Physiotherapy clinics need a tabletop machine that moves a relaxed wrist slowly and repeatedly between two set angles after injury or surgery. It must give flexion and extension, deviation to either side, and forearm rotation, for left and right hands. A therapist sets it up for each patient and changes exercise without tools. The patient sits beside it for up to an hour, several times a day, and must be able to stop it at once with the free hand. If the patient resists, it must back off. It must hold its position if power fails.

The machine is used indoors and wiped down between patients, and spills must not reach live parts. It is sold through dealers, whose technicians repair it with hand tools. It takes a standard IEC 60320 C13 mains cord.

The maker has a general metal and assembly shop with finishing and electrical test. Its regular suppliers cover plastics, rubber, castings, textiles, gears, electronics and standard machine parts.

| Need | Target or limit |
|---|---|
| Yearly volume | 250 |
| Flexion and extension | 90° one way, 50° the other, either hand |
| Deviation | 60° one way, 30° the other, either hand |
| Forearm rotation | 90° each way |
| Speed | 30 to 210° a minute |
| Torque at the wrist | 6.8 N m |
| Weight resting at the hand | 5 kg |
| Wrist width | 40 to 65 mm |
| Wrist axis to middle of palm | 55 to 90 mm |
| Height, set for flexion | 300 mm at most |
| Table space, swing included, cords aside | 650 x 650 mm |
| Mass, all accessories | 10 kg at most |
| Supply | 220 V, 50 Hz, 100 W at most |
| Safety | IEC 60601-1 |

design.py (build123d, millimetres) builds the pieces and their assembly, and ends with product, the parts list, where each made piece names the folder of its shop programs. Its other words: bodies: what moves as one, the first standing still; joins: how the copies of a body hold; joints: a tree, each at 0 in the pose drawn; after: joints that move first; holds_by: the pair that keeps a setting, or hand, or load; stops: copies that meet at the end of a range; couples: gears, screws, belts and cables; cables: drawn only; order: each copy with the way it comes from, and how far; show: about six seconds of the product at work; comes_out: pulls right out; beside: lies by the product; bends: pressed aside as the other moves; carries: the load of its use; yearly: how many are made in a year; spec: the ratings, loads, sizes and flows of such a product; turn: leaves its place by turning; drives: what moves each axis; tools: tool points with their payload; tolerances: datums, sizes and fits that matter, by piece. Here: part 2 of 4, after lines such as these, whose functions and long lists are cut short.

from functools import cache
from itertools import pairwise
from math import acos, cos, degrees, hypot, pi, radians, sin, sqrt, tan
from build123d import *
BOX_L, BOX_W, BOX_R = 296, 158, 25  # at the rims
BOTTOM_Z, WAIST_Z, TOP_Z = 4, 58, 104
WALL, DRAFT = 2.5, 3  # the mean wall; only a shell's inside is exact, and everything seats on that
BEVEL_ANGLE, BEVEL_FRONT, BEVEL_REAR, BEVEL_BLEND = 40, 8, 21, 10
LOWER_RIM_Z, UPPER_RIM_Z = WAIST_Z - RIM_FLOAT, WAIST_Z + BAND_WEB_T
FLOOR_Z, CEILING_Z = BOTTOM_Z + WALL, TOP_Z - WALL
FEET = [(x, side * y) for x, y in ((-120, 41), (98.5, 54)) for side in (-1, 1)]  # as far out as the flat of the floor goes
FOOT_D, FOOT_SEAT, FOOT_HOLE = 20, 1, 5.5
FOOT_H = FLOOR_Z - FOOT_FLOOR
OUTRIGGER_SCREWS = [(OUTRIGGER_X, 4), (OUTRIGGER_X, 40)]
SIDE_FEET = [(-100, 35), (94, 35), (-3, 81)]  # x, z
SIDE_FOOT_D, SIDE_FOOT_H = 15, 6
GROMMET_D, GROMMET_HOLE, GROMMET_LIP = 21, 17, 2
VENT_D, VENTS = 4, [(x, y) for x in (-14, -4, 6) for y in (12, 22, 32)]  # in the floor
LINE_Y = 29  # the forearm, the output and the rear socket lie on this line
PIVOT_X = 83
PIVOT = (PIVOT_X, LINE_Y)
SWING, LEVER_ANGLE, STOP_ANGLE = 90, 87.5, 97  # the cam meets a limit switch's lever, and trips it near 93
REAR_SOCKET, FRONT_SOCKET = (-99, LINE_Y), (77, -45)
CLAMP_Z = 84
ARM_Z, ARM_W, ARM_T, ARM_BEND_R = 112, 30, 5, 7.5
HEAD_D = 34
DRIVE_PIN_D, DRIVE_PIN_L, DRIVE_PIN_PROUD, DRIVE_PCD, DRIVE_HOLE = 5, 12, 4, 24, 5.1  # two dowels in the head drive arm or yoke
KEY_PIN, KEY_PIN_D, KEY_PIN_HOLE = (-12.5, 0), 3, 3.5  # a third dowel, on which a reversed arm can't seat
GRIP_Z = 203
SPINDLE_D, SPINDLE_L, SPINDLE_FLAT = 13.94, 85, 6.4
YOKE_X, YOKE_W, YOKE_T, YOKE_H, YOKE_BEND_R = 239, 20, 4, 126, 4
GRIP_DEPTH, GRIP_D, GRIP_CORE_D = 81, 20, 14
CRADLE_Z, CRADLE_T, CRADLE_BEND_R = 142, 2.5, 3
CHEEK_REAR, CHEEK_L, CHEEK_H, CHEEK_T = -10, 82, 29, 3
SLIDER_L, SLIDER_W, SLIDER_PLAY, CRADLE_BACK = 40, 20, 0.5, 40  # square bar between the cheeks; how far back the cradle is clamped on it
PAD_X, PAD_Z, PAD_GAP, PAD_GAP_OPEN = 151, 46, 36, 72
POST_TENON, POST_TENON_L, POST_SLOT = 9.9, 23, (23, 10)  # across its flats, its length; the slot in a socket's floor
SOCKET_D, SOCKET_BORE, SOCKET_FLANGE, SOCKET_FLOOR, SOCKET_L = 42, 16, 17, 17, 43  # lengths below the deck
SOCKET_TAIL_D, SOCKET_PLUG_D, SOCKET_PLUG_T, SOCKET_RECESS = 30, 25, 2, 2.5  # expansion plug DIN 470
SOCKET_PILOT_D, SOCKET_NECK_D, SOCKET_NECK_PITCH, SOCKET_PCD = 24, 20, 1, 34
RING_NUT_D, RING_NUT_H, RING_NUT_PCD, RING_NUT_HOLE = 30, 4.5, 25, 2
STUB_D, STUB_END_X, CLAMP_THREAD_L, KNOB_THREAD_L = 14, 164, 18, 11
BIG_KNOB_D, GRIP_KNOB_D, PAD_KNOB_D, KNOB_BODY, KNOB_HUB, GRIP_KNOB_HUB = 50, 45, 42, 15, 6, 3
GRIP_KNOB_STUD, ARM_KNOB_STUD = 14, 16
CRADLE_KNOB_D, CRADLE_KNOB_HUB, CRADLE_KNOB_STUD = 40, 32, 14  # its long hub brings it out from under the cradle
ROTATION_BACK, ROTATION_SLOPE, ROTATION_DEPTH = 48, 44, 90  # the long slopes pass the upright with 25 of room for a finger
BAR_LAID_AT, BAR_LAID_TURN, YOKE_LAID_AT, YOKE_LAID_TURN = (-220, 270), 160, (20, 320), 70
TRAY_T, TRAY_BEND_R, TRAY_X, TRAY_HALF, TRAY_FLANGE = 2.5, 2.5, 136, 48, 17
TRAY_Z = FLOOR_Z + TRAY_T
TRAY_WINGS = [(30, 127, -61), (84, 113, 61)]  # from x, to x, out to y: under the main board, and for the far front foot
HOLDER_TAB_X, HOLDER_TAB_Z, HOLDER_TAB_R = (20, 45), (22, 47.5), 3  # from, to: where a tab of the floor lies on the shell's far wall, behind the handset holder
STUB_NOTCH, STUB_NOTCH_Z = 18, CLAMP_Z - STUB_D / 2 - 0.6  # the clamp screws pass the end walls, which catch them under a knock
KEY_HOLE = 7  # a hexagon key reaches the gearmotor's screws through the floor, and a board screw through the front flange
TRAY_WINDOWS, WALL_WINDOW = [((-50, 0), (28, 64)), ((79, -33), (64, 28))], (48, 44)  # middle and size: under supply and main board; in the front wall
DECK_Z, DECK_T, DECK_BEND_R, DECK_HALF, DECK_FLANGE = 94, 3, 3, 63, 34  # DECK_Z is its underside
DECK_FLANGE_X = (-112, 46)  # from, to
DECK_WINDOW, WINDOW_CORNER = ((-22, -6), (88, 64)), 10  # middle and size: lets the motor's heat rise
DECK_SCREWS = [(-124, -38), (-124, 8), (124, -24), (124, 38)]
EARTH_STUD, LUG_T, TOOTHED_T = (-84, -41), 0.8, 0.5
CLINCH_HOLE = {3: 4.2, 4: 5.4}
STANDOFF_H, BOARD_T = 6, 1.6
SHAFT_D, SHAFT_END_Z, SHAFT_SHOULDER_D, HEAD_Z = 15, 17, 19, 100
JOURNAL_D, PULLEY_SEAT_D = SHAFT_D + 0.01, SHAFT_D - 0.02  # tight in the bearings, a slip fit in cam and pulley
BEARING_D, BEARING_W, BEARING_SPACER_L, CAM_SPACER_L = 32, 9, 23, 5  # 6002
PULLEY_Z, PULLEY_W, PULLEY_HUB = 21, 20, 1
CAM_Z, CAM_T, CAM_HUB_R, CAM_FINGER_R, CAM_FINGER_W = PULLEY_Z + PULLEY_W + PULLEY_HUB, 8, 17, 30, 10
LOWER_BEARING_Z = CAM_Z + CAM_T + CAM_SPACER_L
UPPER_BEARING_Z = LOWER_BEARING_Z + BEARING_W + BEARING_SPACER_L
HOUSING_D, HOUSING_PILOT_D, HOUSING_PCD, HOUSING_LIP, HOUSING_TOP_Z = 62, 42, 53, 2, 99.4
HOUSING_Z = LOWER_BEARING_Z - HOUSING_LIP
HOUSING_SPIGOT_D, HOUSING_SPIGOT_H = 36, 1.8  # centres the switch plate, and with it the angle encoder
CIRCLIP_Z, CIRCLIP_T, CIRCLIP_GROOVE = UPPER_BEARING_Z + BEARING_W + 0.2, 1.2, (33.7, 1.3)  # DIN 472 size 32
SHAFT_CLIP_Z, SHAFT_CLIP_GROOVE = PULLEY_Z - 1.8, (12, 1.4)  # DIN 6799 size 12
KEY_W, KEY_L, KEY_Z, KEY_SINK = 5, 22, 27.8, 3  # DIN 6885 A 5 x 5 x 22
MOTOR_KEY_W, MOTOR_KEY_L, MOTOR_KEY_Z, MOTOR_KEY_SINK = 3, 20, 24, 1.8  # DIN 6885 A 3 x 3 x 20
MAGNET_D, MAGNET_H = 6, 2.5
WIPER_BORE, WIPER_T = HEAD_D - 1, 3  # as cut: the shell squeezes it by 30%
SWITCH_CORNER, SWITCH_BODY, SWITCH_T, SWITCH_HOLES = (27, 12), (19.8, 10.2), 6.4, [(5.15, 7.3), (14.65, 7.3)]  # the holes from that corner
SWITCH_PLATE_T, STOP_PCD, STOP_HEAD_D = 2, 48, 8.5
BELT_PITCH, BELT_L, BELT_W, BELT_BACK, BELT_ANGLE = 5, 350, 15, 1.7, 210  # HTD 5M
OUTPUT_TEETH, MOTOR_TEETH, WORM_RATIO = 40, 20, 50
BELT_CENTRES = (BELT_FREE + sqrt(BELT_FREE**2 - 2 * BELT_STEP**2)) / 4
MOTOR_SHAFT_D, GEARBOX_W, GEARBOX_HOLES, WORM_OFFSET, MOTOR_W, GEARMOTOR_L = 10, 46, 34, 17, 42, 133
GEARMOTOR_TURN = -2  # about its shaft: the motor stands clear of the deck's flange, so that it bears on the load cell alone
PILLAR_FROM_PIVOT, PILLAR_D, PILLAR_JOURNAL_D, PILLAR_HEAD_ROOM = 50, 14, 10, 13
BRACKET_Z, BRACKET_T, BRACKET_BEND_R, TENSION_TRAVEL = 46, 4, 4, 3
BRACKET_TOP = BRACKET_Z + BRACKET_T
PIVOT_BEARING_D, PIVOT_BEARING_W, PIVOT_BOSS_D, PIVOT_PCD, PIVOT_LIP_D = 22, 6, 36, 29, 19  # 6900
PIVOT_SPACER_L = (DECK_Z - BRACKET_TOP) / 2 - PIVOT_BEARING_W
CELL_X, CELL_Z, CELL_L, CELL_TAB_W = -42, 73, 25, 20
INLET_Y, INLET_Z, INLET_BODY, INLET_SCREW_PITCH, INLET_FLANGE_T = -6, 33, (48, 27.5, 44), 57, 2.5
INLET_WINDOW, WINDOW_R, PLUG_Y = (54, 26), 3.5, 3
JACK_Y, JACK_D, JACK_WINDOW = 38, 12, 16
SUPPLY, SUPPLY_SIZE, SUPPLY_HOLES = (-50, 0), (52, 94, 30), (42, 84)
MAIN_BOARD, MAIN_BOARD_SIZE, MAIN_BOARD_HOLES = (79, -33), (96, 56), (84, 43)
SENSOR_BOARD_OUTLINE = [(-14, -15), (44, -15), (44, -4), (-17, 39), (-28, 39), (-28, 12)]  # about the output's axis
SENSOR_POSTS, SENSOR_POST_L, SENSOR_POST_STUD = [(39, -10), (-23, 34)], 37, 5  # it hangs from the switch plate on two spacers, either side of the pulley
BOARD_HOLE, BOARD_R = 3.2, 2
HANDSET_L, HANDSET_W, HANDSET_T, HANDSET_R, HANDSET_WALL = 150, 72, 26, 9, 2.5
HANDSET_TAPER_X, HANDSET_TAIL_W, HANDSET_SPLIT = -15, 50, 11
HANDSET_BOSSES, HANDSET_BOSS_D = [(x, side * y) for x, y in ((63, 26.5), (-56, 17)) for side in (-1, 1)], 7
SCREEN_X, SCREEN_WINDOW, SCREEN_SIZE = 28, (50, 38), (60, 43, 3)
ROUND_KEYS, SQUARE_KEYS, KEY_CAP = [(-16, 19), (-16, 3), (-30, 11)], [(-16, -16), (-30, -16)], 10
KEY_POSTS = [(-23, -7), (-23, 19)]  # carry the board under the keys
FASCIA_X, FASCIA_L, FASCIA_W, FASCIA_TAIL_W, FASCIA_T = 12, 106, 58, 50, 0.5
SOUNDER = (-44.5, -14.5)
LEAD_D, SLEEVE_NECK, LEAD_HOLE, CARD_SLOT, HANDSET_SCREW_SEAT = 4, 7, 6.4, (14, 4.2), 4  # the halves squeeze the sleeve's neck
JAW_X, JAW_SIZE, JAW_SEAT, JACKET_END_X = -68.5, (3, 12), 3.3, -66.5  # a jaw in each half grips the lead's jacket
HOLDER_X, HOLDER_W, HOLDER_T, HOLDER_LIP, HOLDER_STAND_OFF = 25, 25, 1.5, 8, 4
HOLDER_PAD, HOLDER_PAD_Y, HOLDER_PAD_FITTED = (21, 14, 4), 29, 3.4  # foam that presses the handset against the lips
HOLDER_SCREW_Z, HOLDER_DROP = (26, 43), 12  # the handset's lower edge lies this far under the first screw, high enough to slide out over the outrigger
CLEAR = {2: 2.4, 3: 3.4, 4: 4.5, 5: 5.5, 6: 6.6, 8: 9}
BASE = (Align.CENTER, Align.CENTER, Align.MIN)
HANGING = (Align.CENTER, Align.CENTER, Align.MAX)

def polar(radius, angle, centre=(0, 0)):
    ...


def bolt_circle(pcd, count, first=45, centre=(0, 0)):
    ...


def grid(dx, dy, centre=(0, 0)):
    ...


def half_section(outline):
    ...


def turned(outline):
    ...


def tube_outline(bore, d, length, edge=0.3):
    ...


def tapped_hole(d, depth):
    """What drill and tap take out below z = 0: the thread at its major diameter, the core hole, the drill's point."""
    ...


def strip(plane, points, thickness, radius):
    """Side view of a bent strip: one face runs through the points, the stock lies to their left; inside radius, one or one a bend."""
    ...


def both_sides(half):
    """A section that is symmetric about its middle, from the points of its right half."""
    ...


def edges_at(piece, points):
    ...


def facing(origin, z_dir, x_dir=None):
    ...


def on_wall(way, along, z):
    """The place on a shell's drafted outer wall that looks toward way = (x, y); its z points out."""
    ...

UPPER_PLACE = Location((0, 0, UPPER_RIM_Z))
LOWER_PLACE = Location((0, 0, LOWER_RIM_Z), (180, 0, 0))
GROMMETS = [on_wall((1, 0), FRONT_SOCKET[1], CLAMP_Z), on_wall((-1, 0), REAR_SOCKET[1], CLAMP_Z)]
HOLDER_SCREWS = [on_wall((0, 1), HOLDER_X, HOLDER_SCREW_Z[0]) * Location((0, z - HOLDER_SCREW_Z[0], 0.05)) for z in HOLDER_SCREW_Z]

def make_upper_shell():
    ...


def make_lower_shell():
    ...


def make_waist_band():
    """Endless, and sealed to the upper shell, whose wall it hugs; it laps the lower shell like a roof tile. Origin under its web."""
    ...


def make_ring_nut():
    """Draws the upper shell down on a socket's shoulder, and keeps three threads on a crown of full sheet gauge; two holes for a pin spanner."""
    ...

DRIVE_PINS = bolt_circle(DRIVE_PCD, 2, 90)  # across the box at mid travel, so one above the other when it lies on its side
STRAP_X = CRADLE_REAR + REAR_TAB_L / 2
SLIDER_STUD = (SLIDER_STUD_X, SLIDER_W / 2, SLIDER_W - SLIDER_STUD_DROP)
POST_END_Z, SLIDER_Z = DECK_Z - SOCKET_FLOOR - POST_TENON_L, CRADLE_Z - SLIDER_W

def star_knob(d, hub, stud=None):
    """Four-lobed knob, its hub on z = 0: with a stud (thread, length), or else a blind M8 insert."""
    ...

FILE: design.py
def make_clamp_knob():
    return star_knob(BIG_KNOB_D, KNOB_HUB)


def make_arm_knob():
    return star_knob(BIG_KNOB_D, KNOB_HUB, (8, ARM_KNOB_STUD))


def make_grip_knob():
    return star_knob(GRIP_KNOB_D, GRIP_KNOB_HUB, (6, GRIP_KNOB_STUD))


def make_cradle_knob():
    return star_knob(CRADLE_KNOB_D, CRADLE_KNOB_HUB, (6, CRADLE_KNOB_STUD))


def make_pad_knob():
    return star_knob(PAD_KNOB_D, KNOB_HUB)


def make_grommet():
    return turned([(STUB_D + 0.2, GROMMET_LIP), (GROMMET_D, GROMMET_LIP, 1), (GROMMET_D, 0), (GROMMET_HOLE, 0), (GROMMET_HOLE, -WALL),
                   (GROMMET_D, -WALL), (GROMMET_D, -WALL - GROMMET_LIP, 1), (STUB_D + 0.2, -WALL - GROMMET_LIP)])


def make_side_foot():
    with BuildPart() as foot:
        Cone(SIDE_FOOT_D / 2, SIDE_FOOT_D / 2 - 1, SIDE_FOOT_H, align=BASE)
        fillet(foot.edges().sort_by(Axis.Z)[-1], 2)
        with Locations((0, 0, SIDE_FOOT_H)):
            Hole(SIDE_FOOT_D / 6, 1.5)
    return foot.part


def make_foot():
    return turned([(CLEAR[4], 0), (FOOT_D, 0), (FOOT_D - 2, -FOOT_H, 0.8), (10, -FOOT_H), (10, -FOOT_SEAT), (CLEAR[4], -FOOT_SEAT)])


# ---------------------------------------------------------------- chassis
MOTOR = polar(BELT_CENTRES, BELT_ANGLE, PIVOT)
PILLAR = polar(PILLAR_FROM_PIVOT, BELT_ANGLE, PIVOT)
MOUNT_SCREWS = bolt_circle(GEARBOX_HOLES * sqrt(2), 4, 45 + GEARMOTOR_TURN)
HOUSING_SCREWS = bolt_circle(HOUSING_PCD, 4)
SOCKET_SCREWS = bolt_circle(SOCKET_PCD, 4)
SUPPLY_SCREWS = grid(*SUPPLY_HOLES, SUPPLY)
MAIN_BOARD_SCREWS = grid(*MAIN_BOARD_HOLES, MAIN_BOARD)
STANDOFFS = SUPPLY_SCREWS + MAIN_BOARD_SCREWS
INLET_SCREWS = [(INLET_Y + side * INLET_SCREW_PITCH / 2, INLET_Z) for side in (-1, 1)]
TRAY_H = DECK_Z - FLOOR_Z
HOLDER_TAB = [(BOX_W / 2 - WALL - (LOWER_RIM_Z - z) * tan(radians(DRAFT)), z - FLOOR_Z) for z in HOLDER_TAB_Z]  # crease and top of its outer face
HOLDER_THREADS = [Location((0, 0, -FLOOR_Z)) * place * Location((0, 0, -WALL - 0.05)) for place in HOLDER_SCREWS]


def make_tray():
    """Floor, both end walls, and a tab that takes the handset holder's load off the shell; origin under the floor."""
    crease, top = HOLDER_TAB
    foot = (crease[0] - crease[1] / tan(radians(BEVEL_ANGLE)), 0)
    with BuildPart() as tray:
        extrude(strip(Plane.XZ, both_sides([(TRAY_X, 0), (TRAY_X, TRAY_H), (TRAY_X - TRAY_FLANGE, TRAY_H)]), TRAY_T, TRAY_BEND_R), amount=TRAY_HALF, both=True)
        with BuildSketch():
            for rear, front, out in TRAY_WINGS:
                with Locations(((rear + front) / 2, out / 2)):
                    RectangleRounded(front - rear, abs(out), 5)
        extrude(amount=TRAY_T)
        extrude(strip(Plane.YZ.offset(HOLDER_TAB_X[0]), [(0, 0), foot, crease, top], TRAY_T, TRAY_BEND_R), amount=HOLDER_TAB_X[1] - HOLDER_TAB_X[0], dir=(1, 0, 0))
        fillet(edges_at(tray, [(x, *p) for x in HOLDER_TAB_X for p in ((TRAY_HALF, TRAY_T / 2), polar(TRAY_T / 2, 180 - DRAFT, top))]), HOLDER_TAB_R)
        with Locations(HOLDER_THREADS):
            Hole(3 / 2, TRAY_T + 1)
        for way, socket in ((-1, REAR_SOCKET), (1, FRONT_SOCKET)):
            with BuildSketch(Plane.YZ.offset(way * TRAY_X)):
                with Locations((socket[1] + (way < 0) * STUB_NOTCH / 2, STUB_NOTCH_Z - FLOOR_Z)):
                    RectangleRounded(STUB_NOTCH * (1 + (way < 0)), TRAY_H, 3, align=(Align.CENTER, Align.MIN))
            extrude(amount=-way * TRAY_FLANGE, mode=Mode.SUBTRACT)
        with BuildSketch(Plane.YZ.offset(-TRAY_X)):
            with Locations((INLET_Y, INLET_Z - FLOOR_Z)):
                RectangleRounded(INLET_BODY[0] + 0.6, INLET_BODY[1] + 0.6, 1.5)  # IEC 60320 C14 entry module
            with Locations([(y, z - FLOOR_Z) for y, z in INLET_SCREWS]):
                Circle(CLEAR[3] / 2)
            with Locations((JACK_Y, INLET_Z - FLOOR_Z)):
                Circle(JACK_D / 2 + 0.15)
        with BuildSketch(Plane.YZ.offset(TRAY_X - TRAY_T)):
            with Locations((0, TRAY_H / 2)):
                RectangleRounded(*WALL_WINDOW, WINDOW_CORNER)
        extrude(amount=TRAY_T, mode=Mode.SUBTRACT)
        with BuildSketch():
            with Locations(FEET + OUTRIGGER_SCREWS):
                Circle(CLINCH_HOLE[4] / 2)
            with Locations(STANDOFFS):
                Circle(CLINCH_HOLE[3] / 2)
            with Locations(EARTH_STUD):
                Circle(4 / 2)
            with Locations(PILLAR):
                Circle(CLEAR[6] / 2)
            with Locations(VENTS):
                Circle(VENT_D / 2)
            with Locations(MOTOR), Locations(MOUNT_SCREWS):
                Circle(KEY_HOLE / 2)
            for middle, size in TRAY_WINDOWS:
                with Locations(middle):
                    RectangleRounded(*size, WINDOW_CORNER)
        with BuildSketch(Plane.XY.offset(TRAY_H - TRAY_T)):
            with Locations(DECK_SCREWS):
                Circle(CLINCH_HOLE[4] / 2)
            SlotCenterPoint((TRAY_X - TRAY_FLANGE - 1, MAIN_BOARD_SCREWS[-1][1]), MAIN_BOARD_SCREWS[-1], KEY_HOLE + 1)
        extrude(amount=TRAY_T, mode=Mode.SUBTRACT)
    return tray.part


def make_deck():
    """Carries the drive and both sockets; origin on its underside. A flange down each side stiffens it."""
    flat = DECK_HALF - DECK_T - DECK_BEND_R - DECK_T
    front = -FRONT_SOCKET[1] + SOCKET_D / 2 + 2
    rear, nose = DECK_FLANGE_X
    with BuildPart() as deck:
        with BuildSketch() as plan:
            with BuildLine():
                Polyline((-TRAY_X, -TRAY_HALF), (rear - 6, -flat), (nose + 6, -flat), (nose + 6, -front), (FRONT_SOCKET[0] + 24, -front), (TRAY_X, -TRAY_HALF),
                         (TRAY_X, TRAY_HALF), (PIVOT_X + 30, DECK_HALF - 2), (nose + 6, DECK_HALF - 2), (nose + 6, flat), (rear - 6, flat), (-TRAY_X, TRAY_HALF), close=True)
            make_face()
            fillet(plan.vertices(), 2.5)
        extrude(amount=DECK_T)
        extrude(strip(Plane.YZ.offset(rear), both_sides([(DECK_HALF, DECK_T), (DECK_HALF, DECK_T - DECK_FLANGE)])[::-1], DECK_T, DECK_BEND_R), amount=nose - rear, dir=(1, 0, 0))
        fillet(edges_at(deck, [(x, side * (DECK_HALF - DECK_T / 2), DECK_T - DECK_FLANGE) for x in DECK_FLANGE_X for side in (-1, 1)]), 5)
        with BuildSketch():
            with Locations(PIVOT):
                Circle(HOUSING_PILOT_D / 2 + 0.15)
                with Locations(HOUSING_SCREWS):
                    Circle(CLEAR[5] / 2)
            with Locations(REAR_SOCKET, FRONT_SOCKET):
                Circle(SOCKET_PILOT_D / 2 + 0.15)
                with Locations(SOCKET_SCREWS):
                    Circle(CLEAR[4] / 2)
            with Locations(PILLAR):
                Circle(CLEAR[5] / 2)
            with Locations(DECK_SCREWS):
                Circle(CLEAR[5] / 2)
            with Locations(DECK_WINDOW[0]):
                RectangleRounded(*DECK_WINDOW[1], WINDOW_CORNER)
        extrude(amount=DECK_T, mode=Mode.SUBTRACT)
        with Locations(facing((CELL_X, DECK_HALF, CELL_Z - DECK_Z), (0, 1, 0))):
            Hole(CLEAR[6] / 2, DECK_T)
    return deck.part


SOCKET_SHOULDER, SOCKET_TOP = CEILING_Z - DECK_Z, TOP_Z + RING_NUT_H - DECK_Z
SOCKET_RELIEF_D, SOCKET_SCREW_THREAD = SOCKET_NECK_D - 1.5, 7
SOCKET_SLOT_DEPTH = SOCKET_L - SOCKET_RECESS - SOCKET_FLOOR + 0.5
SOCKET_OUTLINE = [(0, SOCKET_RECESS - SOCKET_L), (SOCKET_PLUG_D, SOCKET_RECESS - SOCKET_L), (SOCKET_PLUG_D, -SOCKET_L, 0.4), (SOCKET_TAIL_D, -SOCKET_L, 0.5),
                  (SOCKET_TAIL_D, -SOCKET_FLANGE), (SOCKET_D, -SOCKET_FLANGE, 0.5), (SOCKET_D, 0, 0.5), (SOCKET_PILOT_D, 0),
                  (SOCKET_PILOT_D, SOCKET_SHOULDER, 0.3), (SOCKET_RELIEF_D, SOCKET_SHOULDER), (SOCKET_RELIEF_D, SOCKET_SHOULDER + 2), (SOCKET_NECK_D, SOCKET_SHOULDER + 2),
                  (SOCKET_NECK_D, SOCKET_TOP, 0.6), (SOCKET_BORE, SOCKET_TOP, 0.5), (SOCKET_BORE, -SOCKET_FLOOR), (0, -SOCKET_FLOOR)]


def make_socket():
    """For a 16 mm post. Origin on the face under the deck; the clamp screw comes from +x. A plug shuts the tenon's slot from below, so that nothing spilt gets in."""
    with BuildPart() as socket:
        revolve(half_section(SOCKET_OUTLINE), Axis.Z)
        with Locations(SOCKET_SCREWS):
            add(tapped_hole(4, SOCKET_SCREW_THREAD), mode=Mode.SUBTRACT)
        with Locations(facing((SOCKET_D / 2, 0, CLAMP_Z - DECK_Z), (1, 0, 0))):
            Hole(8 / 2, SOCKET_D / 2)
        with BuildSketch(Plane.XY.offset(SOCKET_RECESS - SOCKET_L)):
            SlotOverall(*POST_SLOT)
        extrude(amount=SOCKET_SLOT_DEPTH, mode=Mode.SUBTRACT)
    return socket.part


# ---------------------------------------------------------------- output
HOUSING_TOP, HOUSING_BOTTOM, HOUSING_GROOVE = HOUSING_TOP_Z - DECK_Z, HOUSING_Z - DECK_Z, CIRCLIP_Z - DECK_Z
HOUSING_LIP_D, HOUSING_THREAD = BEARING_D - 4, 10
HOUSING_END = HOUSING_BOTTOM - HOUSING_SPIGOT_H
HOUSING_OUTLINE = [(HOUSING_LIP_D, HOUSING_END), (HOUSING_SPIGOT_D, HOUSING_END, 0.3), (HOUSING_SPIGOT_D, HOUSING_BOTTOM),
                   (HOUSING_D, HOUSING_BOTTOM, 0.5), (HOUSING_D, 0, 0.5), (HOUSING_PILOT_D, 0), (HOUSING_PILOT_D, HOUSING_TOP, 0.5),
                   (BEARING_D, HOUSING_TOP, 0.5), (BEARING_D, HOUSING_GROOVE + CIRCLIP_GROOVE[1]), (CIRCLIP_GROOVE[0], HOUSING_GROOVE + CIRCLIP_GROOVE[1]),
                   (CIRCLIP_GROOVE[0], HOUSING_GROOVE), (BEARING_D, HOUSING_GROOVE), (BEARING_D, HOUSING_BOTTOM + HOUSING_LIP), (HOUSING_LIP_D, HOUSING_BOTTOM + HOUSING_LIP)]
STOP_TURN = STOP_ANGLE + degrees(acos(-(CAM_FINGER_W + STOP_HEAD_D) / STOP_PCD)) - 90  # from the finger's middle position, which is -y
STOP_SCREWS = [polar(STOP_PCD / 2, side * STOP_TURN - 90) for side in (-1, 1)]


def make_bearing_housing():
    """Both 6002 bearings sit in one 32 H7 bore, between a lip and a circlip. Origin on the face under the deck."""
    with BuildPart() as housing:
        revolve(half_section(HOUSING_OUTLINE), Axis.Z)
        with Locations(HOUSING_SCREWS):
            add(tapped_hole(5, HOUSING_THREAD), mode=Mode.SUBTRACT)
        with Locations([facing((*p, HOUSING_BOTTOM), (0, 0, -1)) for p in STOP_SCREWS]):
            add(tapped_hole(5, HOUSING_THREAD), mode=Mode.SUBTRACT)
    return housing.part


def up_shaft(z):
    return z - SHAFT_END_Z


SHAFT_L, SHAFT_SHOULDER, SHAFT_GROOVE = up_shaft(ARM_Z), up_shaft(UPPER_BEARING_Z + BEARING_W), up_shaft(SHAFT_CLIP_Z)
JOURNAL_START = up_shaft(LOWER_BEARING_Z) - 2
SHAFT_OUTLINE = [(0, MAGNET_H), (MAGNET_D + 0.1, MAGNET_H), (MAGNET_D + 0.1, 0, 0.5), (PULLEY_SEAT_D, 0, 0.5), (PULLEY_SEAT_D, SHAFT_GROOVE), (SHAFT_CLIP_GROOVE[0], SHAFT_GROOVE),
                 (SHAFT_CLIP_GROOVE[0], SHAFT_GROOVE + SHAFT_CLIP_GROOVE[1]), (PULLEY_SEAT_D, SHAFT_GROOVE + SHAFT_CLIP_GROOVE[1]),
                 (PULLEY_SEAT_D, JOURNAL_START), (JOURNAL_D, JOURNAL_START + 1), (JOURNAL_D, SHAFT_SHOULDER),
                 (SHAFT_SHOULDER_D, SHAFT_SHOULDER), (SHAFT_SHOULDER_D, up_shaft(HEAD_Z)), (HEAD_D, up_shaft(HEAD_Z), 0.3), (HEAD_D, SHAFT_L, 0.5), (0, SHAFT_L)]
KEY_MIDDLE, DRIVE_PIN_DEPTH = up_shaft(KEY_Z) + KEY_L / 2, DRIVE_PIN_L - DRIVE_PIN_PROUD + 1


def make_output_shaft():
    """Origin on the lower end, which holds the angle sensor's magnet."""
    with BuildPart() as shaft:
        revolve(half_section(SHAFT_OUTLINE), Axis.Z)
        with Locations((0, 0, SHAFT_L)):
            add(tapped_hole(8, ARM_KNOB_STUD), mode=Mode.SUBTRACT)
            with Locations(DRIVE_PINS):
                Hole(DRIVE_PIN_D / 2, DRIVE_PIN_DEPTH)  # H7 for dowels m6
            with Locations(KEY_PIN):
                Hole(KEY_PIN_D / 2, DRIVE_PIN_DEPTH)
        with BuildSketch(Plane.XZ.offset(SHAFT_D / 2 - KEY_SINK)):
            with Locations((0, KEY_MIDDLE)):
                SlotOverall(KEY_L, KEY_W, rotation=90)
        extrude(amount=KEY_SINK, mode=Mode.SUBTRACT)
    return shaft.part


BEARING_SPACER_OUTLINE = tube_outline(SHAFT_D + 0.2, SHAFT_SHOULDER_D, BEARING_SPACER_L)
OUTER_SPACER_OUTLINE = tube_outline(HOUSING_LIP_D, BEARING_D - 0.2, BEARING_SPACER_L - 0.05)
CAM_SPACER_OUTLINE = tube_outline(SHAFT_D + 0.2, SHAFT_SHOULDER_D, CAM_SPACER_L)


def make_bearing_spacer():
    return turned(BEARING_SPACER_OUTLINE)


def make_outer_spacer():
    return turned(OUTER_SPACER_OUTLINE)


def make_cam_spacer():
    return turned(CAM_SPACER_OUTLINE)


def keyed_bore(play, d=SHAFT_D, key=KEY_W, sink=KEY_SINK):
    with BuildSketch() as bore:
        Circle((d + play) / 2)
        Rectangle(key + play, d / 2 + key - sink + 0.3, align=(Align.CENTER, Align.MAX))
    return bore.sketch


def make_stop_cam():
    """Its finger runs square onto a limit switch's lever, presses it 4 mm, and then meets a stop screw."""
    with BuildPart() as cam:
        with BuildSketch() as outline:
            Circle(CAM_HUB_R)
            with Locations((0, (CAM_FINGER_W / 2 - CAM_FINGER_R) / 2)):
                SlotCenterToCenter(CAM_FINGER_R - CAM_FINGER_W / 2, CAM_FINGER_W, rotation=90)
            fillet([v for v in outline.vertices() if v.Y < -1 and abs(hypot(v.X, v.Y) - CAM_HUB_R) < 0.01], 4)
        extrude(amount=CAM_T)
        extrude(keyed_bore(0.25), amount=CAM_T, mode=Mode.SUBTRACT)
    return cam.part


SWITCH_SCREWS = [(side * (SWITCH_CORNER[0] + x), SWITCH_CORNER[1] + y) for side in (-1, 1) for x, y in SWITCH_HOLES]


def make_switch_plate():
    """Centred on the housing's spigot; carries both limit switches and the angle encoder's spacers."""
    half, back, front = SWITCH_CORNER[0] + SWITCH_BODY[0], 2 * SWITCH_CORNER[1] + 0.5, -HOUSING_SPIGOT_D / 2 - 5
    (_, ay), (bx, by) = SENSOR_POSTS
    with BuildPart() as plate:
        with BuildSketch() as plan:
            with BuildLine():
                Polyline((-half, 0), (front - 3, 0), (-14, front), (14, front), (half, ay - 6), (half, back), (0, back), (bx + 4, by + 6), (bx - 4, by + 6), (-half, back), close=True)
            make_face()
            fillet(plan.vertices(), 3)
            Circle(HOUSING_SPIGOT_D / 2 + 0.1, mode=Mode.SUBTRACT)
            with Locations(SENSOR_POSTS):
                Circle(3 / 2, mode=Mode.SUBTRACT)
            with Locations(STOP_SCREWS):
                Circle(CLEAR[5] / 2, mode=Mode.SUBTRACT)
            with Locations(SWITCH_SCREWS):
                Circle(2 / 2, mode=Mode.SUBTRACT)
        extrude(amount=SWITCH_PLATE_T)
    return plate.part


def make_wiper_ring():
    with BuildPart() as ring:
        Cylinder(HOUSING_PILOT_D / 2, WIPER_T, align=BASE)
        Hole(WIPER_BORE / 2)
    return ring.part


# ---------------------------------------------------------------- gearmotor mount
def from_pillar(point):
    return (point[0] - PILLAR[0], point[1] - PILLAR[1])


PIVOT_SCREWS = bolt_circle(PIVOT_PCD, 4, BELT_ANGLE + 45)
GEARBOX_SCREWS = grid(GEARBOX_HOLES, GEARBOX_HOLES)
CELL_Y = DECK_HALF - DECK_T - CELL_L


def make_reaction_bracket():
    """Swings about the pillar, which stands on the belt's centre line: the belt's preload goes into the pillar, its torque into the load cell."""
    (mx, my), (tx, ty), half = from_pillar(MOTOR), from_pillar((CELL_X, CELL_Y)), GEARBOX_W / 2 + 2
    root, tab_top = ty - BRACKET_T - BRACKET_BEND_R - 4, CELL_Z - BRACKET_Z + CELL_TAB_W / 2
    with BuildPart() as bracket:
        with BuildSketch() as plan:
            with BuildLine():
                Polyline(polar(PIVOT_BOSS_D / 2 + 1, -30), (mx + half, my - half), (mx - half, my - half), (tx - CELL_TAB_W / 2, my + half - 10), (tx - CELL_TAB_W / 2, root),
                         (0, root), close=True)
            make_face()
            fillet(plan.vertices().sort_by(Axis.Y)[:2], 5)
            Circle(PIVOT_BOSS_D / 2 + 1)
        extrude(amount=BRACKET_T)
        extrude(strip(Plane.YZ.offset(tx), [(root, 0), (ty, 0), (ty, tab_top)], BRACKET_T, BRACKET_BEND_R), amount=CELL_TAB_W / 2, both=True)
        fillet(edges_at(bracket, [(tx + side * CELL_TAB_W / 2, ty - BRACKET_T / 2, tab_top) for side in (-1, 1)]), 5)
        with BuildSketch():
            Circle(PIVOT_LIP_D / 2)
            with Locations(PIVOT_SCREWS):
                Circle(CLEAR[3] / 2)
            with Locations((mx, my)):
                SlotCenterToCenter(TENSION_TRAVEL, 24, rotation=BELT_ANGLE)
                with Locations(MOUNT_SCREWS):
                    SlotCenterToCenter(TENSION_TRAVEL, CLEAR[4], rotation=BELT_ANGLE)
        extrude(amount=BRACKET_T, mode=Mode.SUBTRACT)
        with Locations(facing((tx, ty, CELL_Z - BRACKET_Z), (0, 1, 0))):
            Hole(CLEAR[5] / 2, BRACKET_T)
    return bracket.part


PIVOT_BORE_L, PIVOT_THREAD = 2 * PIVOT_BEARING_W + PIVOT_SPACER_L + 0.2, 7
PIVOT_BOSS_L = PIVOT_BORE_L + 3
PIVOT_BOSS_OUTLINE = [(PIVOT_BEARING_D, 0, 0.5), (PIVOT_BOSS_D, 0, 0.5), (PIVOT_BOSS_D, PIVOT_BOSS_L, 0.5), (PIVOT_LIP_D, PIVOT_BOSS_L), (PIVOT_LIP_D, PIVOT_BORE_L), (PIVOT_BEARING_D, PIVOT_BORE_L)]


def make_pivot_boss():
    """Two 6900 bearings in one 22 H7 bore, between its lip and the bracket."""
    with BuildPart() as boss:
        revolve(half_section(PIVOT_BOSS_OUTLINE), Axis.Z)
        with Locations([facing((*p, 0), (0, 0, -1)) for p in PIVOT_SCREWS]):
            add(tapped_hole(3, PIVOT_THREAD), mode=Mode.SUBTRACT)
    return boss.part


PILLAR_TOP, PILLAR_FOOT, PILLAR_THREAD = DECK_Z - 0.5 - BRACKET_TOP, TRAY_Z - BRACKET_TOP, 10
PILLAR_OUTLINE = [(0, PILLAR_FOOT), (PILLAR_D, PILLAR_FOOT, 0.3), (PILLAR_D, 0, 0.5), (PILLAR_JOURNAL_D, 0), (PILLAR_JOURNAL_D, PILLAR_TOP, 0.5), (0, PILLAR_TOP)]


def make_pillar():
    """Screwed to the deck and to the tray, so that it takes the belt's pull between two supports. Origin on the bearing shoulder."""
    with BuildPart() as pillar:
        revolve(half_section(PILLAR_OUTLINE), Axis.Z)
        with Locations((0, 0, PILLAR_TOP), facing((0, 0, PILLAR_FOOT), (0, 0, -1))):
            add(tapped_hole(5, PILLAR_THREAD), mode=Mode.SUBTRACT)
    return pillar.part


PIVOT_SPACER_OUTLINE = tube_outline(PILLAR_JOURNAL_D + 0.2, PILLAR_D - 0.5, PIVOT_SPACER_L, 0.2)


def make_pivot_spacer():
    return turned(PIVOT_SPACER_OUTLINE)


# ---------------------------------------------------------------- boards
def bare_board(outline, holes):
    with BuildPart() as board:
        extrude(outline, amount=BOARD_T)
        with Locations(holes):
            Hole(BOARD_HOLE / 2)
    return board.part


def make_main_board():
    with BuildSketch() as outline:
        RectangleRounded(*MAIN_BOARD_SIZE, BOARD_R)
    return bare_board(outline.sketch, grid(*MAIN_BOARD_HOLES))


def make_sensor_board():
    with BuildSketch() as outline:
        with BuildLine():
            FilletPolyline(SENSOR_BOARD_OUTLINE, radius=BOARD_R, close=True)
        make_face()
    return bare_board(outline.sketch, SENSOR_POSTS)


# ---------------------------------------------------------------- handset
def handset_plan(inset, z=0, tail=0):
    half = [(tail - HANDSET_L / 2 + inset, HANDSET_TAIL_W / 2 - inset), (HANDSET_TAPER_X, HANDSET_W / 2 - inset), (HANDSET_L / 2 - inset, HANDSET_W / 2 - inset)]
    with BuildSketch(Plane.XY.offset(z)) as plan:
        with BuildLine():
            FilletPolyline([*((x, -y) for x, y in half), *reversed(half)], radius=[HANDSET_R - inset, 80, HANDSET_R - inset, HANDSET_R - inset, 80, HANDSET_R - inset], close=True)
        make_face()
    return plan.sketch


def fascia_plan(grow, z):
    """Narrows with the handset, beside the keys."""
    half = [(FASCIA_X - FASCIA_L / 2 - grow, FASCIA_TAIL_W / 2 + grow), (HANDSET_TAPER_X + 10, FASCIA_W / 2 + grow), (FASCIA_X + FASCIA_L / 2 + grow, FASCIA_W / 2 + grow)]
    with BuildSketch(Plane.XY.offset(z)) as plan:
        with BuildLine():
            FilletPolyline([*((x, -y) for x, y in half), *reversed(half)], radius=[r + grow for r in (3, 80, 3, 3, 80, 3)], close=True)
        make_face()
    return plan.sketch


LEAD_PLACE = facing((-HANDSET_L / 2, 0, HANDSET_SPLIT), (-1, 0, 0))

def make_handset_back():
    with BuildPart() as back:
        extrude(handset_plan(0), amount=HANDSET_SPLIT)
        fillet(back.edges().group_by(Axis.Z)[0], 4)
        extrude(handset_plan(HANDSET_WALL / 2 + 0.15, HANDSET_SPLIT), amount=1.5)  # lip
        extrude(handset_plan(HANDSET_WALL, HANDSET_WALL), amount=HANDSET_T, mode=Mode.SUBTRACT)
        with Locations([(*p, HANDSET_WALL) for p in HANDSET_BOSSES]):
            Cylinder(HANDSET_BOSS_D / 2 + 1, 3.5, align=BASE)
            Cylinder(HANDSET_BOSS_D / 2, HANDSET_SPLIT - HANDSET_WALL, align=BASE)
        with Locations([(*p, HANDSET_WALL) for p in KEY_POSTS]):
            Cylinder(2, HANDSET_SPLIT - HANDSET_WALL, align=BASE)
        with Locations([facing((*p, 0), (0, 0, -1)) for p in HANDSET_BOSSES]):
            CounterBoreHole(CLEAR[3] / 2, 3.1, HANDSET_SCREW_SEAT, HANDSET_SPLIT)
        with Locations((JAW_X, 0, HANDSET_WALL)):
            Box(*JAW_SIZE, HANDSET_SPLIT - HANDSET_WALL, align=BASE)
        with Locations(LEAD_PLACE):
            CounterBoreHole(JAW_SEAT / 2, LEAD_HOLE / 2, HANDSET_WALL + 1, 4 * HANDSET_WALL)
    return back.part


def make_handset_front():
    ceiling, board_top = HANDSET_T - HANDSET_WALL, HANDSET_SPLIT + BOARD_T
    with BuildPart() as front:
        extrude(handset_plan(0, HANDSET_SPLIT), amount=HANDSET_T - HANDSET_SPLIT)
        fillet(front.edges().group_by(Axis.Z)[-1], 3)
        extrude(handset_plan(HANDSET_WALL, HANDSET_SPLIT), amount=ceiling - HANDSET_SPLIT, mode=Mode.SUBTRACT)
        extrude(handset_plan(HANDSET_WALL / 2 - 0.15, HANDSET_SPLIT), amount=2, mode=Mode.SUBTRACT)  # rebate for the lip
        with Locations([(*p, board_top) for p in HANDSET_BOSSES]):
            Cylinder(HANDSET_BOSS_D / 2, ceiling - board_top, align=BASE)
            Cylinder(2.3 / 2, ceiling - board_top - 1, align=BASE, mode=Mode.SUBTRACT)
        extrude(fascia_plan(0.3, HANDSET_T - FASCIA_T), amount=FASCIA_T, mode=Mode.SUBTRACT)
        extrude(handset_openings(ceiling), amount=HANDSET_WALL, mode=Mode.SUBTRACT)
        with Locations((JAW_X, 0, HANDSET_SPLIT)):
            Box(*JAW_SIZE, ceiling - HANDSET_SPLIT, align=BASE)
        with Locations(LEAD_PLACE):
            CounterBoreHole(JAW_SEAT / 2, LEAD_HOLE / 2, HANDSET_WALL + 1, 4 * HANDSET_WALL)
        with Locations((HANDSET_L / 2, 0, HANDSET_SPLIT)):  # microSD card
            Box(3 * HANDSET_WALL, *CARD_SLOT, align=BASE, mode=Mode.SUBTRACT)
        with Locations((*SOUNDER, HANDSET_T)), GridLocations(3, 3, 2, 3):
            Hole(0.9, HANDSET_WALL)
    return front.part


def handset_openings(z):
    with BuildSketch(Plane.XY.offset(z)) as openings:
        with Locations((SCREEN_X, 0)):
            RectangleRounded(*SCREEN_WINDOW, 1)
        with Locations(ROUND_KEYS):
            Circle(KEY_CAP / 2 + 0.4)
        with Locations(SQUARE_KEYS):
            RectangleRounded(KEY_CAP + 0.8, KEY_CAP + 0.8, 1.9)
    return openings.sketch


def make_fascia():
    with BuildPart() as fascia:
        extrude(fascia_plan(0, 0), amount=FASCIA_T)
        extrude(handset_openings(0), amount=FASCIA_T, mode=Mode.SUBTRACT)
    return fascia.part


def make_handset_board():
    return bare_board(handset_plan(HANDSET_WALL + 0.7, tail=9), HANDSET_BOSSES)


HOLDER_DEPTH = 2 * HOLDER_T + HOLDER_PAD_FITTED + HANDSET_T + 0.05


def make_holder():
    """Origin on the first screw, on the back. The handset slides out of it to the front, over the outrigger."""
    low, high = -HOLDER_DROP - HOLDER_T, HANDSET_W + 0.6 - HOLDER_DROP + HOLDER_T
    with BuildPart() as holder:
        points = [(low + HOLDER_LIP, HOLDER_DEPTH), (low, HOLDER_DEPTH), (low, 0), (high, 0), (high, HOLDER_DEPTH), (high - HOLDER_LIP, HOLDER_DEPTH)]
        extrude(strip(Plane.YZ, points, HOLDER_T, HOLDER_T), amount=HOLDER_W / 2, both=True)
        fillet(edges_at(holder, [(side * HOLDER_W / 2, y, z - HOLDER_T / 2) for y, z in (points[0], points[-1]) for side in (-1, 1)]), 2)
        with Locations([(0, z - HOLDER_SCREW_Z[0], HOLDER_T) for z in HOLDER_SCREW_Z]):
            Hole(CLEAR[3] / 2, HOLDER_T)
    return holder.part


def make_holder_pad():
    with BuildPart() as pad:
        with BuildSketch():
            RectangleRounded(*HOLDER_PAD[:2], 3)
        extrude(amount=HOLDER_PAD[2])
    return pad.part


# ---------------------------------------------------------------- bought units
def pulley_radius(teeth):
    return teeth * BELT_PITCH / (2 * pi) - 0.57


def toothed_pulley(teeth, hub_d, hub_h):
    radius = pulley_radius(teeth)
    with BuildPart() as pulley:
        with BuildSketch():
            Circle(radius)
            with PolarLocations(radius - 0.5, teeth):
                Circle(1.6, mode=Mode.SUBTRACT)
        extrude(amount=PULLEY_W)
        with Locations((0, 0, 0), (0, 0, PULLEY_W - 1.5)):
            Cylinder(radius + 2.7, 1.5, align=BASE)
        Cylinder(hub_d / 2, PULLEY_W + hub_h, align=BASE)
    return pulley.part


def make_output_pulley():
    with BuildPart() as pulley:
        add(toothed_pulley(OUTPUT_TEETH, 28, PULLEY_HUB))
        extrude(keyed_bore(0.02), amount=PULLEY_W + PULLEY_HUB, mode=Mode.SUBTRACT)
    return pulley.part


MOTOR_HUB_D, MOTOR_HUB_H, SET_SCREW_Z, SET_SCREW_L = 21, 8, PULLEY_W + 2.8, 5


def make_motor_pulley():
    with BuildPart() as pulley:
        add(toothed_pulley(MOTOR_TEETH, MOTOR_HUB_D, MOTOR_HUB_H))
        extrude(keyed_bore(0.02, MOTOR_SHAFT_D, MOTOR_KEY_W, MOTOR_KEY_SINK), amount=PULLEY_W + MOTOR_HUB_H, mode=Mode.SUBTRACT)
        with Locations(facing((0, MOTOR_HUB_D / 2, SET_SCREW_Z), (0, 1, 0))):
            Hole(4 / 2, MOTOR_HUB_D / 2)
    return pulley.part


def belt_outline(grow):
    large, small = pulley_radius(OUTPUT_TEETH) + grow, pulley_radius(MOTOR_TEETH) + grow
    turn = degrees(acos((large - small) / BELT_CENTRES))
    a, b = polar(large, turn), polar(small, turn, (BELT_CENTRES, 0))
    with BuildSketch() as outline:
        with BuildLine():
            Line(a, b)
            ThreePointArc(b, (BELT_CENTRES + small, 0), (b[0], -b[1]))
            Line((b[0], -b[1]), (a[0], -a[1]))
            ThreePointArc((a[0], -a[1]), (-large, 0), a)
        make_face()
    return outline.sketch


def make_belt():
    """Origin on the output's axis, x toward the motor; teeth are drawn on the free spans."""
    with BuildPart() as belt:
        extrude(belt_outline(BELT_BACK), amount=BELT_W)
        extrude(belt_outline(0), amount=BELT_W, mode=Mode.SUBTRACT)
        spans = belt_outline(-0.3).edges().filter_by(GeomType.LINE)
        with Locations([span @ (s / span.length) for span in spans for s in range(15, int(span.length) - 10, BELT_PITCH)]):
            Cylinder(1.5, BELT_W, align=BASE)
    return belt.part


def make_gearmotor():
    """Worm-geared stepper; origin on its shaft's axis, on the mounting face."""
    worm = Plane((0, -WORM_OFFSET, MOTOR_W / 2), x_dir=(0, 1, 0), z_dir=(-1, 0, 0))
    with BuildPart() as unit:
        with BuildSketch():
            RectangleRounded(GEARBOX_W, GEARBOX_W, 6)
        extrude(amount=MOTOR_W)
        with BuildSketch(worm.offset(2 - GEARBOX_W / 2)):
            Circle(14)
        extrude(amount=GEARBOX_W + 18)
        with BuildSketch(worm.offset(GEARBOX_W / 2 + 20)) as frame:
            Rectangle(MOTOR_W, MOTOR_W)
            chamfer(frame.vertices(), 4)
        extrude(amount=GEARMOTOR_L - GEARBOX_W - 20)
        with BuildSketch(worm.offset(GEARBOX_W / 2 + 36)) as stack:  # the lamination stack has deeper corners
            Rectangle(MOTOR_W + 2, MOTOR_W + 2)
            RegularPolygon(MOTOR_W / 2 + 3.5, 4, major_radius=False, mode=Mode.SUBTRACT)
        extrude(amount=40, mode=Mode.SUBTRACT)
        with Locations((0, 0, MOTOR_W)):
            Hole(16, 1.5)
        Cylinder(MOTOR_SHAFT_D / 2 + 0.05, 20, align=BASE, mode=Mode.SUBTRACT)
        with Locations(GEARBOX_SCREWS):
            Cylinder(4 / 2, 9, align=BASE, mode=Mode.SUBTRACT)
    return unit.part


def make_gearmotor_shaft():
    out = BRACKET_TOP - PULLEY_Z
    with BuildPart() as shaft:
        revolve(half_section([(0, -out), (MOTOR_SHAFT_D, -out, 0.5), (MOTOR_SHAFT_D, 19.9), (0, 19.9)]), Axis.Z)
        with Locations((0, MOTOR_KEY_SINK - MOTOR_SHAFT_D / 2, MOTOR_KEY_Z + MOTOR_KEY_L / 2 - BRACKET_TOP)):
            add(parallel_key(MOTOR_KEY_W, MOTOR_KEY_L), mode=Mode.SUBTRACT)
    return shaft.part


def make_load_cell():
    """S beam, loaded along z."""
    with BuildPart() as cell:
        Box(20, 10, CELL_L, align=BASE)
        with Locations([(side * 3, 0, CELL_L / 2 + side * 3.5) for side in (-1, 1)]):
            Box(18, 10, 1, mode=Mode.SUBTRACT)
        with Locations((0, 0, CELL_L), facing((0, 0, 0), (0, 0, -1))):
            Hole(5 / 2, 7.8)
    return cell.part


def make_limit_switch():
    """Subminiature switch with a moulded-in lead, drawn about the output's axis and the middle of its thickness."""
    with BuildPart() as switch:
        with Locations(SWITCH_CORNER):
            Box(*SWITCH_BODY, SWITCH_T, align=(Align.MIN, Align.MIN, Align.CENTER))
            with Locations(SWITCH_HOLES):
                Hole(CLEAR[2] / 2)
    return switch.part


def make_switch_lever():
    """The switch's leaf, with a curl for the cam at its tip."""
    curl, leaf, root, face = 2, 0.3, SWITCH_CORNER[0] + SWITCH_BODY[0] - 1.3, SWITCH_CORNER[1]
    tip, x = polar(CAM_FINGER_R - CAM_FINGER_W / 2, LEVER_ANGLE - 90), SWITCH_CORNER[0] + 1
    y = tip[1] + sqrt((CAM_FINGER_W / 2 + curl) ** 2 - (x - tip[0]) ** 2)
    with BuildPart() as lever:
        with BuildSketch():
            with BuildLine():
                Polyline((root, face), (root, face - leaf), (root - 2, face - leaf), (x, y + curl - leaf - 0.1), (x, y + curl - 0.1), (root - 2, face), close=True)
            make_face()
            with Locations((x, y)):
                Circle(curl)
                Circle(curl - leaf, mode=Mode.SUBTRACT)
        extrude(amount=1.8, both=True)
    return lever.part


def make_power_supply():
    w, length, h = SUPPLY_SIZE
    with BuildPart() as supply:
        with BuildSketch():
            RectangleRounded(w, length, 3)
            with Locations(grid(*SUPPLY_HOLES)):
                Circle(CLEAR[3] / 2, mode=Mode.SUBTRACT)
        extrude(amount=BOARD_T)
        Box(w, length - 20, h, align=BASE)
        fillet(supply.edges().group_by(Axis.Z)[-1], 2)
        Box(22, length, 14, align=BASE)  # a covered terminal block at each end
    return supply.part


def make_mains_inlet():
    """Origin on the back of its flange, z outward, x along it."""
    w, h, depth = INLET_BODY
    with BuildPart() as inlet:
        with BuildSketch():
            RectangleRounded(w, h, 1.5)
        extrude(amount=-depth)
        with BuildSketch():
            RectangleRounded(INLET_SCREW_PITCH + 8, h + 3, 4)
            with GridLocations(INLET_SCREW_PITCH, 0, 2, 1):
                Circle(CLEAR[3] / 2, mode=Mode.SUBTRACT)
        extrude(amount=INLET_FLANGE_T)
        with Locations((16, 0, INLET_FLANGE_T)):
            Box(11, 17, 2.5, align=BASE)  # rocker
        with Locations((6.5, 0, INLET_FLANGE_T)):
            Box(4, 20, 0.8, align=BASE)  # fuse drawer
        extrude(c13_section(Plane((INLET_Y - PLUG_Y, 0, INLET_FLANGE_T))), amount=-17, mode=Mode.SUBTRACT)
    return inlet.part


def c13_section(plane, tight=0):
    with BuildSketch(plane) as section:
        Rectangle(23 + tight, 16 + tight)
        chamfer(section.vertices().group_by(Axis.Y)[-1], 4.5)
    return section.sketch


PLUG_L, PLUG_BODY, CORD_D, LEAD_PLUG_L, SLEEVE_OUT = 50, 34, 6, 38, 14


def make_mains_plug():
    with BuildPart() as plug:
        extrude(c13_section(Plane.XY, 0.04), amount=-17)
        with BuildSketch():
            RectangleRounded(25, 19, 4)
        extrude(amount=22)
        with BuildSketch(Plane.XY.offset(22)):
            RectangleRounded(25, 19, 4)
        with BuildSketch(Plane.XY.offset(PLUG_BODY)):
            RectangleRounded(13, 13, 5)
        loft()
        Cylinder(5, PLUG_L, align=BASE)  # strain relief, moulded round the cord
        with Locations((0, 0, PLUG_L)):
            Hole(CORD_D / 2, PLUG_L - PLUG_BODY)
    return plug.part


def make_handset_socket():
    return turned([(0, -18), (10, -18), (10, -12), (JACK_D, -12), (JACK_D, 0), (15, 0), (15, 2, 0.5), (9, 2), (9, -10), (0, -10)])


def make_socket_nut():
    with BuildPart() as nut:
        with BuildSketch():
            RegularPolygon(7, 6, major_radius=False)
            Circle(JACK_D / 2, mode=Mode.SUBTRACT)
        extrude(amount=2.5)
    return nut.part


def make_lead_plug():
    return turned([(0, -12), (9, -12, 0.5), (9, 0), (12, 0), (12, 24, 1), (8, 24), (6, LEAD_PLUG_L), (0, LEAD_PLUG_L)])


def make_lead_sleeve():
    return turned([(LEAD_D, -HANDSET_WALL - 2), (10, -HANDSET_WALL - 2), (10, -HANDSET_WALL), (SLEEVE_NECK, -HANDSET_WALL), (SLEEVE_NECK, 0), (10, 0), (6, SLEEVE_OUT), (LEAD_D, SLEEVE_OUT)])


def make_display():
    with BuildPart() as display:
        Box(*SCREEN_SIZE, align=HANGING)
        Box(SCREEN_WINDOW[0] - 1, SCREEN_WINDOW[1] - 1, HANDSET_WALL - FASCIA_T, align=BASE)
    return display.part


def key_switch(corner):
    """6 mm tactile switch with a long stem and a cap; the cap's corner radius makes it square or round."""
    top = HANDSET_T + 1.5 - HANDSET_SPLIT - BOARD_T
    with BuildPart() as key:
        Box(6, 6, 3.6, align=BASE)
        Cylinder(1.7, top - 5, align=BASE)
        with BuildSketch(Plane.XY.offset(top - 5)):
            RectangleRounded(KEY_CAP, KEY_CAP, corner) if corner else Circle(KEY_CAP / 2)
        extrude(amount=5)
        fillet(key.edges().group_by(Axis.Z)[-1], 0.8)
    return key.part


def make_round_key():
    return key_switch(0)


def make_square_key():
    return key_switch(1.5)


def make_earth_lug():
    with BuildPart() as lug:
        with BuildSketch():
            with Locations((-4, 0)):
                SlotOverall(16, 8)
            Circle(4.3 / 2, mode=Mode.SUBTRACT)
        extrude(amount=LUG_T)
        with Locations((-11, 0, 2)):
            Cylinder(2, 8, rotation=(0, 90, 0))
    return lug.part


def make_lead_clip():
    """The leads run along y, under its hook."""
    with BuildPart() as clip:
        Box(14, 14, 1.5, align=BASE)
        extrude(strip(Plane.XZ, [(-5, 1.5), (-5, 6.2), (5.2, 6.2), (5.2, 3.5)], 1, 1), amount=3, both=True)
    return clip.part


# ---------------------------------------------------------------- standard parts
HEX_KEY = {2: 1.5, 3: 2, 4: 2.5, 5: 3, 6: 4, 8: 5}


def screw(d, length, head, key=None, top=None):
    """Origin under the head; head is its outline, from the shank round to the axis."""
    top = max(corner[1] for corner in head) if top is None else top
    with BuildPart() as piece:
        revolve(half_section([(0, -length), (d, -length, 0.1 * d), *head]), Axis.Z)
        with BuildSketch(Plane.XY.offset(top)):
            RegularPolygon((key or HEX_KEY[d]) / 2, 6, major_radius=False)
        extrude(amount=-0.35 * d, mode=Mode.SUBTRACT)
    return piece.part


@cache
def button_screw(d, length, flange=0):
    """ISO 7380."""
    head, h = {3: 5.7, 4: 7.6, 5: 9.5, 6: 10.5, 8: 14}[d], 0.55 * d
    with BuildPart() as piece:
        add(screw(d, length, [(d, 0), (max(head, flange), 0), (max(head, flange), 0.15 * h), (0, 0.15 * h)], top=h + d))
        with BuildSketch(Plane.XZ):
            with BuildLine():
                Polyline((head / 2, 0.15 * h), (0, 0.15 * h), (0, h), (0.21 * head, h))
                RadiusArc((0.21 * head, h), (head / 2, 0.15 * h), 0.55 * head)
            make_face()
        revolve(axis=Axis.Z)
        with BuildSketch(Plane.XY.offset(h)):
            RegularPolygon(HEX_KEY[d] / 2, 6, major_radius=False)
        extrude(amount=-0.35 * d, mode=Mode.SUBTRACT)
    return piece.part


@cache
def cap_screw(d, length):
    """ISO 4762."""
    head = {2: 3.8, 3: 5.5, 5: 8.5}[d]
    return screw(d, length, [(d, 0), (head, 0), (head, d, 0.08 * d), (0, d)], key={2: 1.5, 3: 2.5, 5: 4}[d])


def make_grip_screw():
    return screw(4, 12, [(4, -2.48), (8.96, 0), (0, 0)])


def make_set_screw():
    return screw(4, SET_SCREW_L, [(4, 0), (0, 0)], key=2)


def make_handset_screw():
    return screw(2.9, 16, [(2.9, 0), (5.5, 0), (5.5, 2.4, 0.9), (0, 2.4)], key=2)


@cache
def ring(bore, d, h):
    return turned([(bore, 0), (d, 0), (d, h), (bore, h)])


@cache
def hex_nut(d):
    flats, h = {3: (5.5, 2.4), 4: (7, 3.2)}[d]
    with BuildPart() as nut:
        with BuildSketch():
            RegularPolygon(flats / 2, 6, major_radius=False)
            Circle(d / 2, mode=Mode.SUBTRACT)
        extrude(amount=h)
    return nut.part


def make_lock_nut():
    """ISO 10511 M3."""
    with BuildPart() as nut:
        add(hex_nut(3))
        revolve(half_section([(3, 2.4), (5.2, 2.4), (4.4, 4), (3, 4)]), Axis.Z)
    return nut.part


def make_clinch_nut():
    return turned([(4, -0.9), (CLINCH_HOLE[4], -0.9), (CLINCH_HOLE[4], 0), (7.9, 0), (7.9, 2), (4, 2)])


def make_toothed_washer():
    with BuildPart() as washer:
        add(ring(4.3, 8, TOOTHED_T))
        with PolarLocations(4, 8):
            Box(1.6, 1.1, TOOTHED_T, align=BASE, mode=Mode.SUBTRACT)
    return washer.part


def make_earth_stud():
    return turned([(0, 0), (4, 0), (4, 12, 0.45), (0, 12)])


def dowel(d):
    return turned([(0, 0), (d, 0, 0.1 * d), (d, DRIVE_PIN_L, 0.1 * d), (0, DRIVE_PIN_L)])


def make_socket_plug():
    """As flattened in its recess, which spreads its edge into the wall."""
    spread = SOCKET_PLUG_D + 0.1
    return turned([(0, 0), (spread, 0), (spread, SOCKET_PLUG_T, 0.5), (0, SOCKET_PLUG_T)])


def make_encoder_spacer():
    """Origin on the shoulder of its stud; tapped at the other end."""
    with BuildPart() as spacer:
        with BuildSketch():
            RegularPolygon(5.5 / 2, 6, major_radius=False)
        extrude(amount=SENSOR_POST_L)
        Cylinder(3 / 2, SENSOR_POST_STUD, align=HANGING)
        with Locations((0, 0, SENSOR_POST_L)):
            Hole(3 / 2, 7)
    return spacer.part


def make_magnet():
    return turned([(0, 0), (MAGNET_D, 0, 0.15), (MAGNET_D, MAGNET_H, 0.15), (0, MAGNET_H)])


def parallel_key(width, length):
    """Origin in the middle of the face that lies in the shaft."""
    with BuildPart() as key:
        with BuildSketch(Plane.XZ):
            SlotOverall(length, width, rotation=90)
        extrude(amount=width)
    return key.part


def e_clip(groove, d, thickness):
    """DIN 6799, open toward +x."""
    with BuildPart() as clip:
        with BuildSketch():
            Circle(d / 2)
            Circle(groove / 2, mode=Mode.SUBTRACT)
            Rectangle(d, 0.86 * groove, align=(Align.MIN, Align.CENTER), mode=Mode.SUBTRACT)
        extrude(amount=thickness)
    return clip.part


def make_circlip():
    with BuildPart() as clip:
        with BuildSketch():
            Circle(CIRCLIP_GROOVE[0] / 2)
            with Locations((0.6, 0)):
                Circle(BEARING_D / 2 - 2, mode=Mode.SUBTRACT)
            with PolarLocations(BEARING_D / 2 - 2.4, 2, -22, 88):
                Circle(2.6)
                Circle(1, mode=Mode.SUBTRACT)
            Rectangle(BEARING_D, 6, align=(Align.MIN, Align.CENTER), mode=Mode.SUBTRACT)
        extrude(amount=CIRCLIP_T)
    return clip.part


# ---------------------------------------------------------------- places
def at(point, z, turn=0):
    return Location((*point, z), (0, 0, turn))


def under(point, z):
    return facing((*point, z), (0, 0, -1))


def along_pad(side, y):
    """On a pad screw's axis, z outward; side -1 is the near one."""
    return CRADLE * facing((PAD_X, side * y, PAD_Z), (0, side, 0), (-side, 0, 0))


def along_clamp(socket, distance):
    """On a clamp screw's axis, z outward, so far from the socket's middle."""
    way = 1 if socket[0] > 0 else -1
    return facing((socket[0] + way * distance, socket[1], CLAMP_Z), (way, 0, 0), (0, 0, 1))


def on_rear_wall(y, z, out=0):
    return facing((-TRAY_X - out, y, z), (-1, 0, 0), (0, -1, 0))


def along_spindle(x, way=1):
    return facing((x, LINE_Y, GRIP_Z), (way, 0, 0), (0, 0, 1))


SIDES = (-1, 1)
SOCKETS = (REAR_SOCKET, FRONT_SOCKET)
CRADLE = at((REAR_SOCKET[0] - CRADLE_BACK, LINE_Y), CRADLE_Z)
YOKE = Location((YOKE_X, LINE_Y, GRIP_Z))
HOLDER = HOLDER_SCREWS[0] * Location((0, 0, HOLDER_STAND_OFF))
HANDSET = HOLDER * Location((0, HANDSET_W / 2 - HOLDER_DROP, HOLDER_T + HOLDER_PAD_FITTED), (0, 0, 180))
HANDSET_BOARD_TOP = HANDSET_SPLIT + BOARD_T
SWITCH_PLATE_Z = HOUSING_Z - SWITCH_PLATE_T
SWITCHES = [Location((*PIVOT, SWITCH_PLATE_Z - SWITCH_T / 2), (0, turn, 0)) for turn in (180, 0)]
SENSOR_BOARD_Z = SWITCH_PLATE_Z - SENSOR_POST_L - BOARD_T
SLIDER = at(REAR_SOCKET, SLIDER_Z)
CRADLE_KNOB = SLIDER * facing(SLIDER_STUD, (0, 1, 0)) * Location((0, 0, CHEEK_T))
GRIP_KNOB_Z = GRIP_Z + SPINDLE_FLAT + GRIP_KNOB_STUD
LAID_BAR = at(BAR_LAID_AT, 0, BAR_LAID_TURN)
LAID_YOKE = at(YOKE_LAID_AT, YOKE_W / 2, YOKE_LAID_TURN) * Rotation(90, 0, 0)
GRIPS = [YOKE * Location((-GRIP_DEPTH, 0, 0)), LAID_YOKE * Location((-ROTATION_DEPTH, 0, 0))]
FOREARM_STRAP = CRADLE * Location((STRAP_X, 0, 0))
PIVOT_BEARINGS_Z = (BRACKET_TOP, BRACKET_TOP + PIVOT_BEARING_W + PIVOT_SPACER_L)

if __name__ == "__main__":
    assembly = Compound(children=[
        LOWER_PLACE * make_lower_shell(),  # Lower shell-1
        UPPER_PLACE * make_upper_shell(),  # Upper shell-1
        Location((0, 0, WAIST_Z)) * make_waist_band(),  # Waist band-1
        *[at(p, TOP_Z + 0.05) * make_ring_nut() for p in SOCKETS],  # Ring nut
        *[place * make_grommet() for place in GROMMETS],  # Grommet
        *[on_wall((0, -1), x, z) * make_side_foot() for x, z in SIDE_FEET],  # Side foot
        *[at(p, FOOT_H) * make_foot() for p in FEET],  # Foot
        *[under(p, FOOT_H - FOOT_SEAT) * button_screw(4, 8) for p in FEET],  # Foot screw
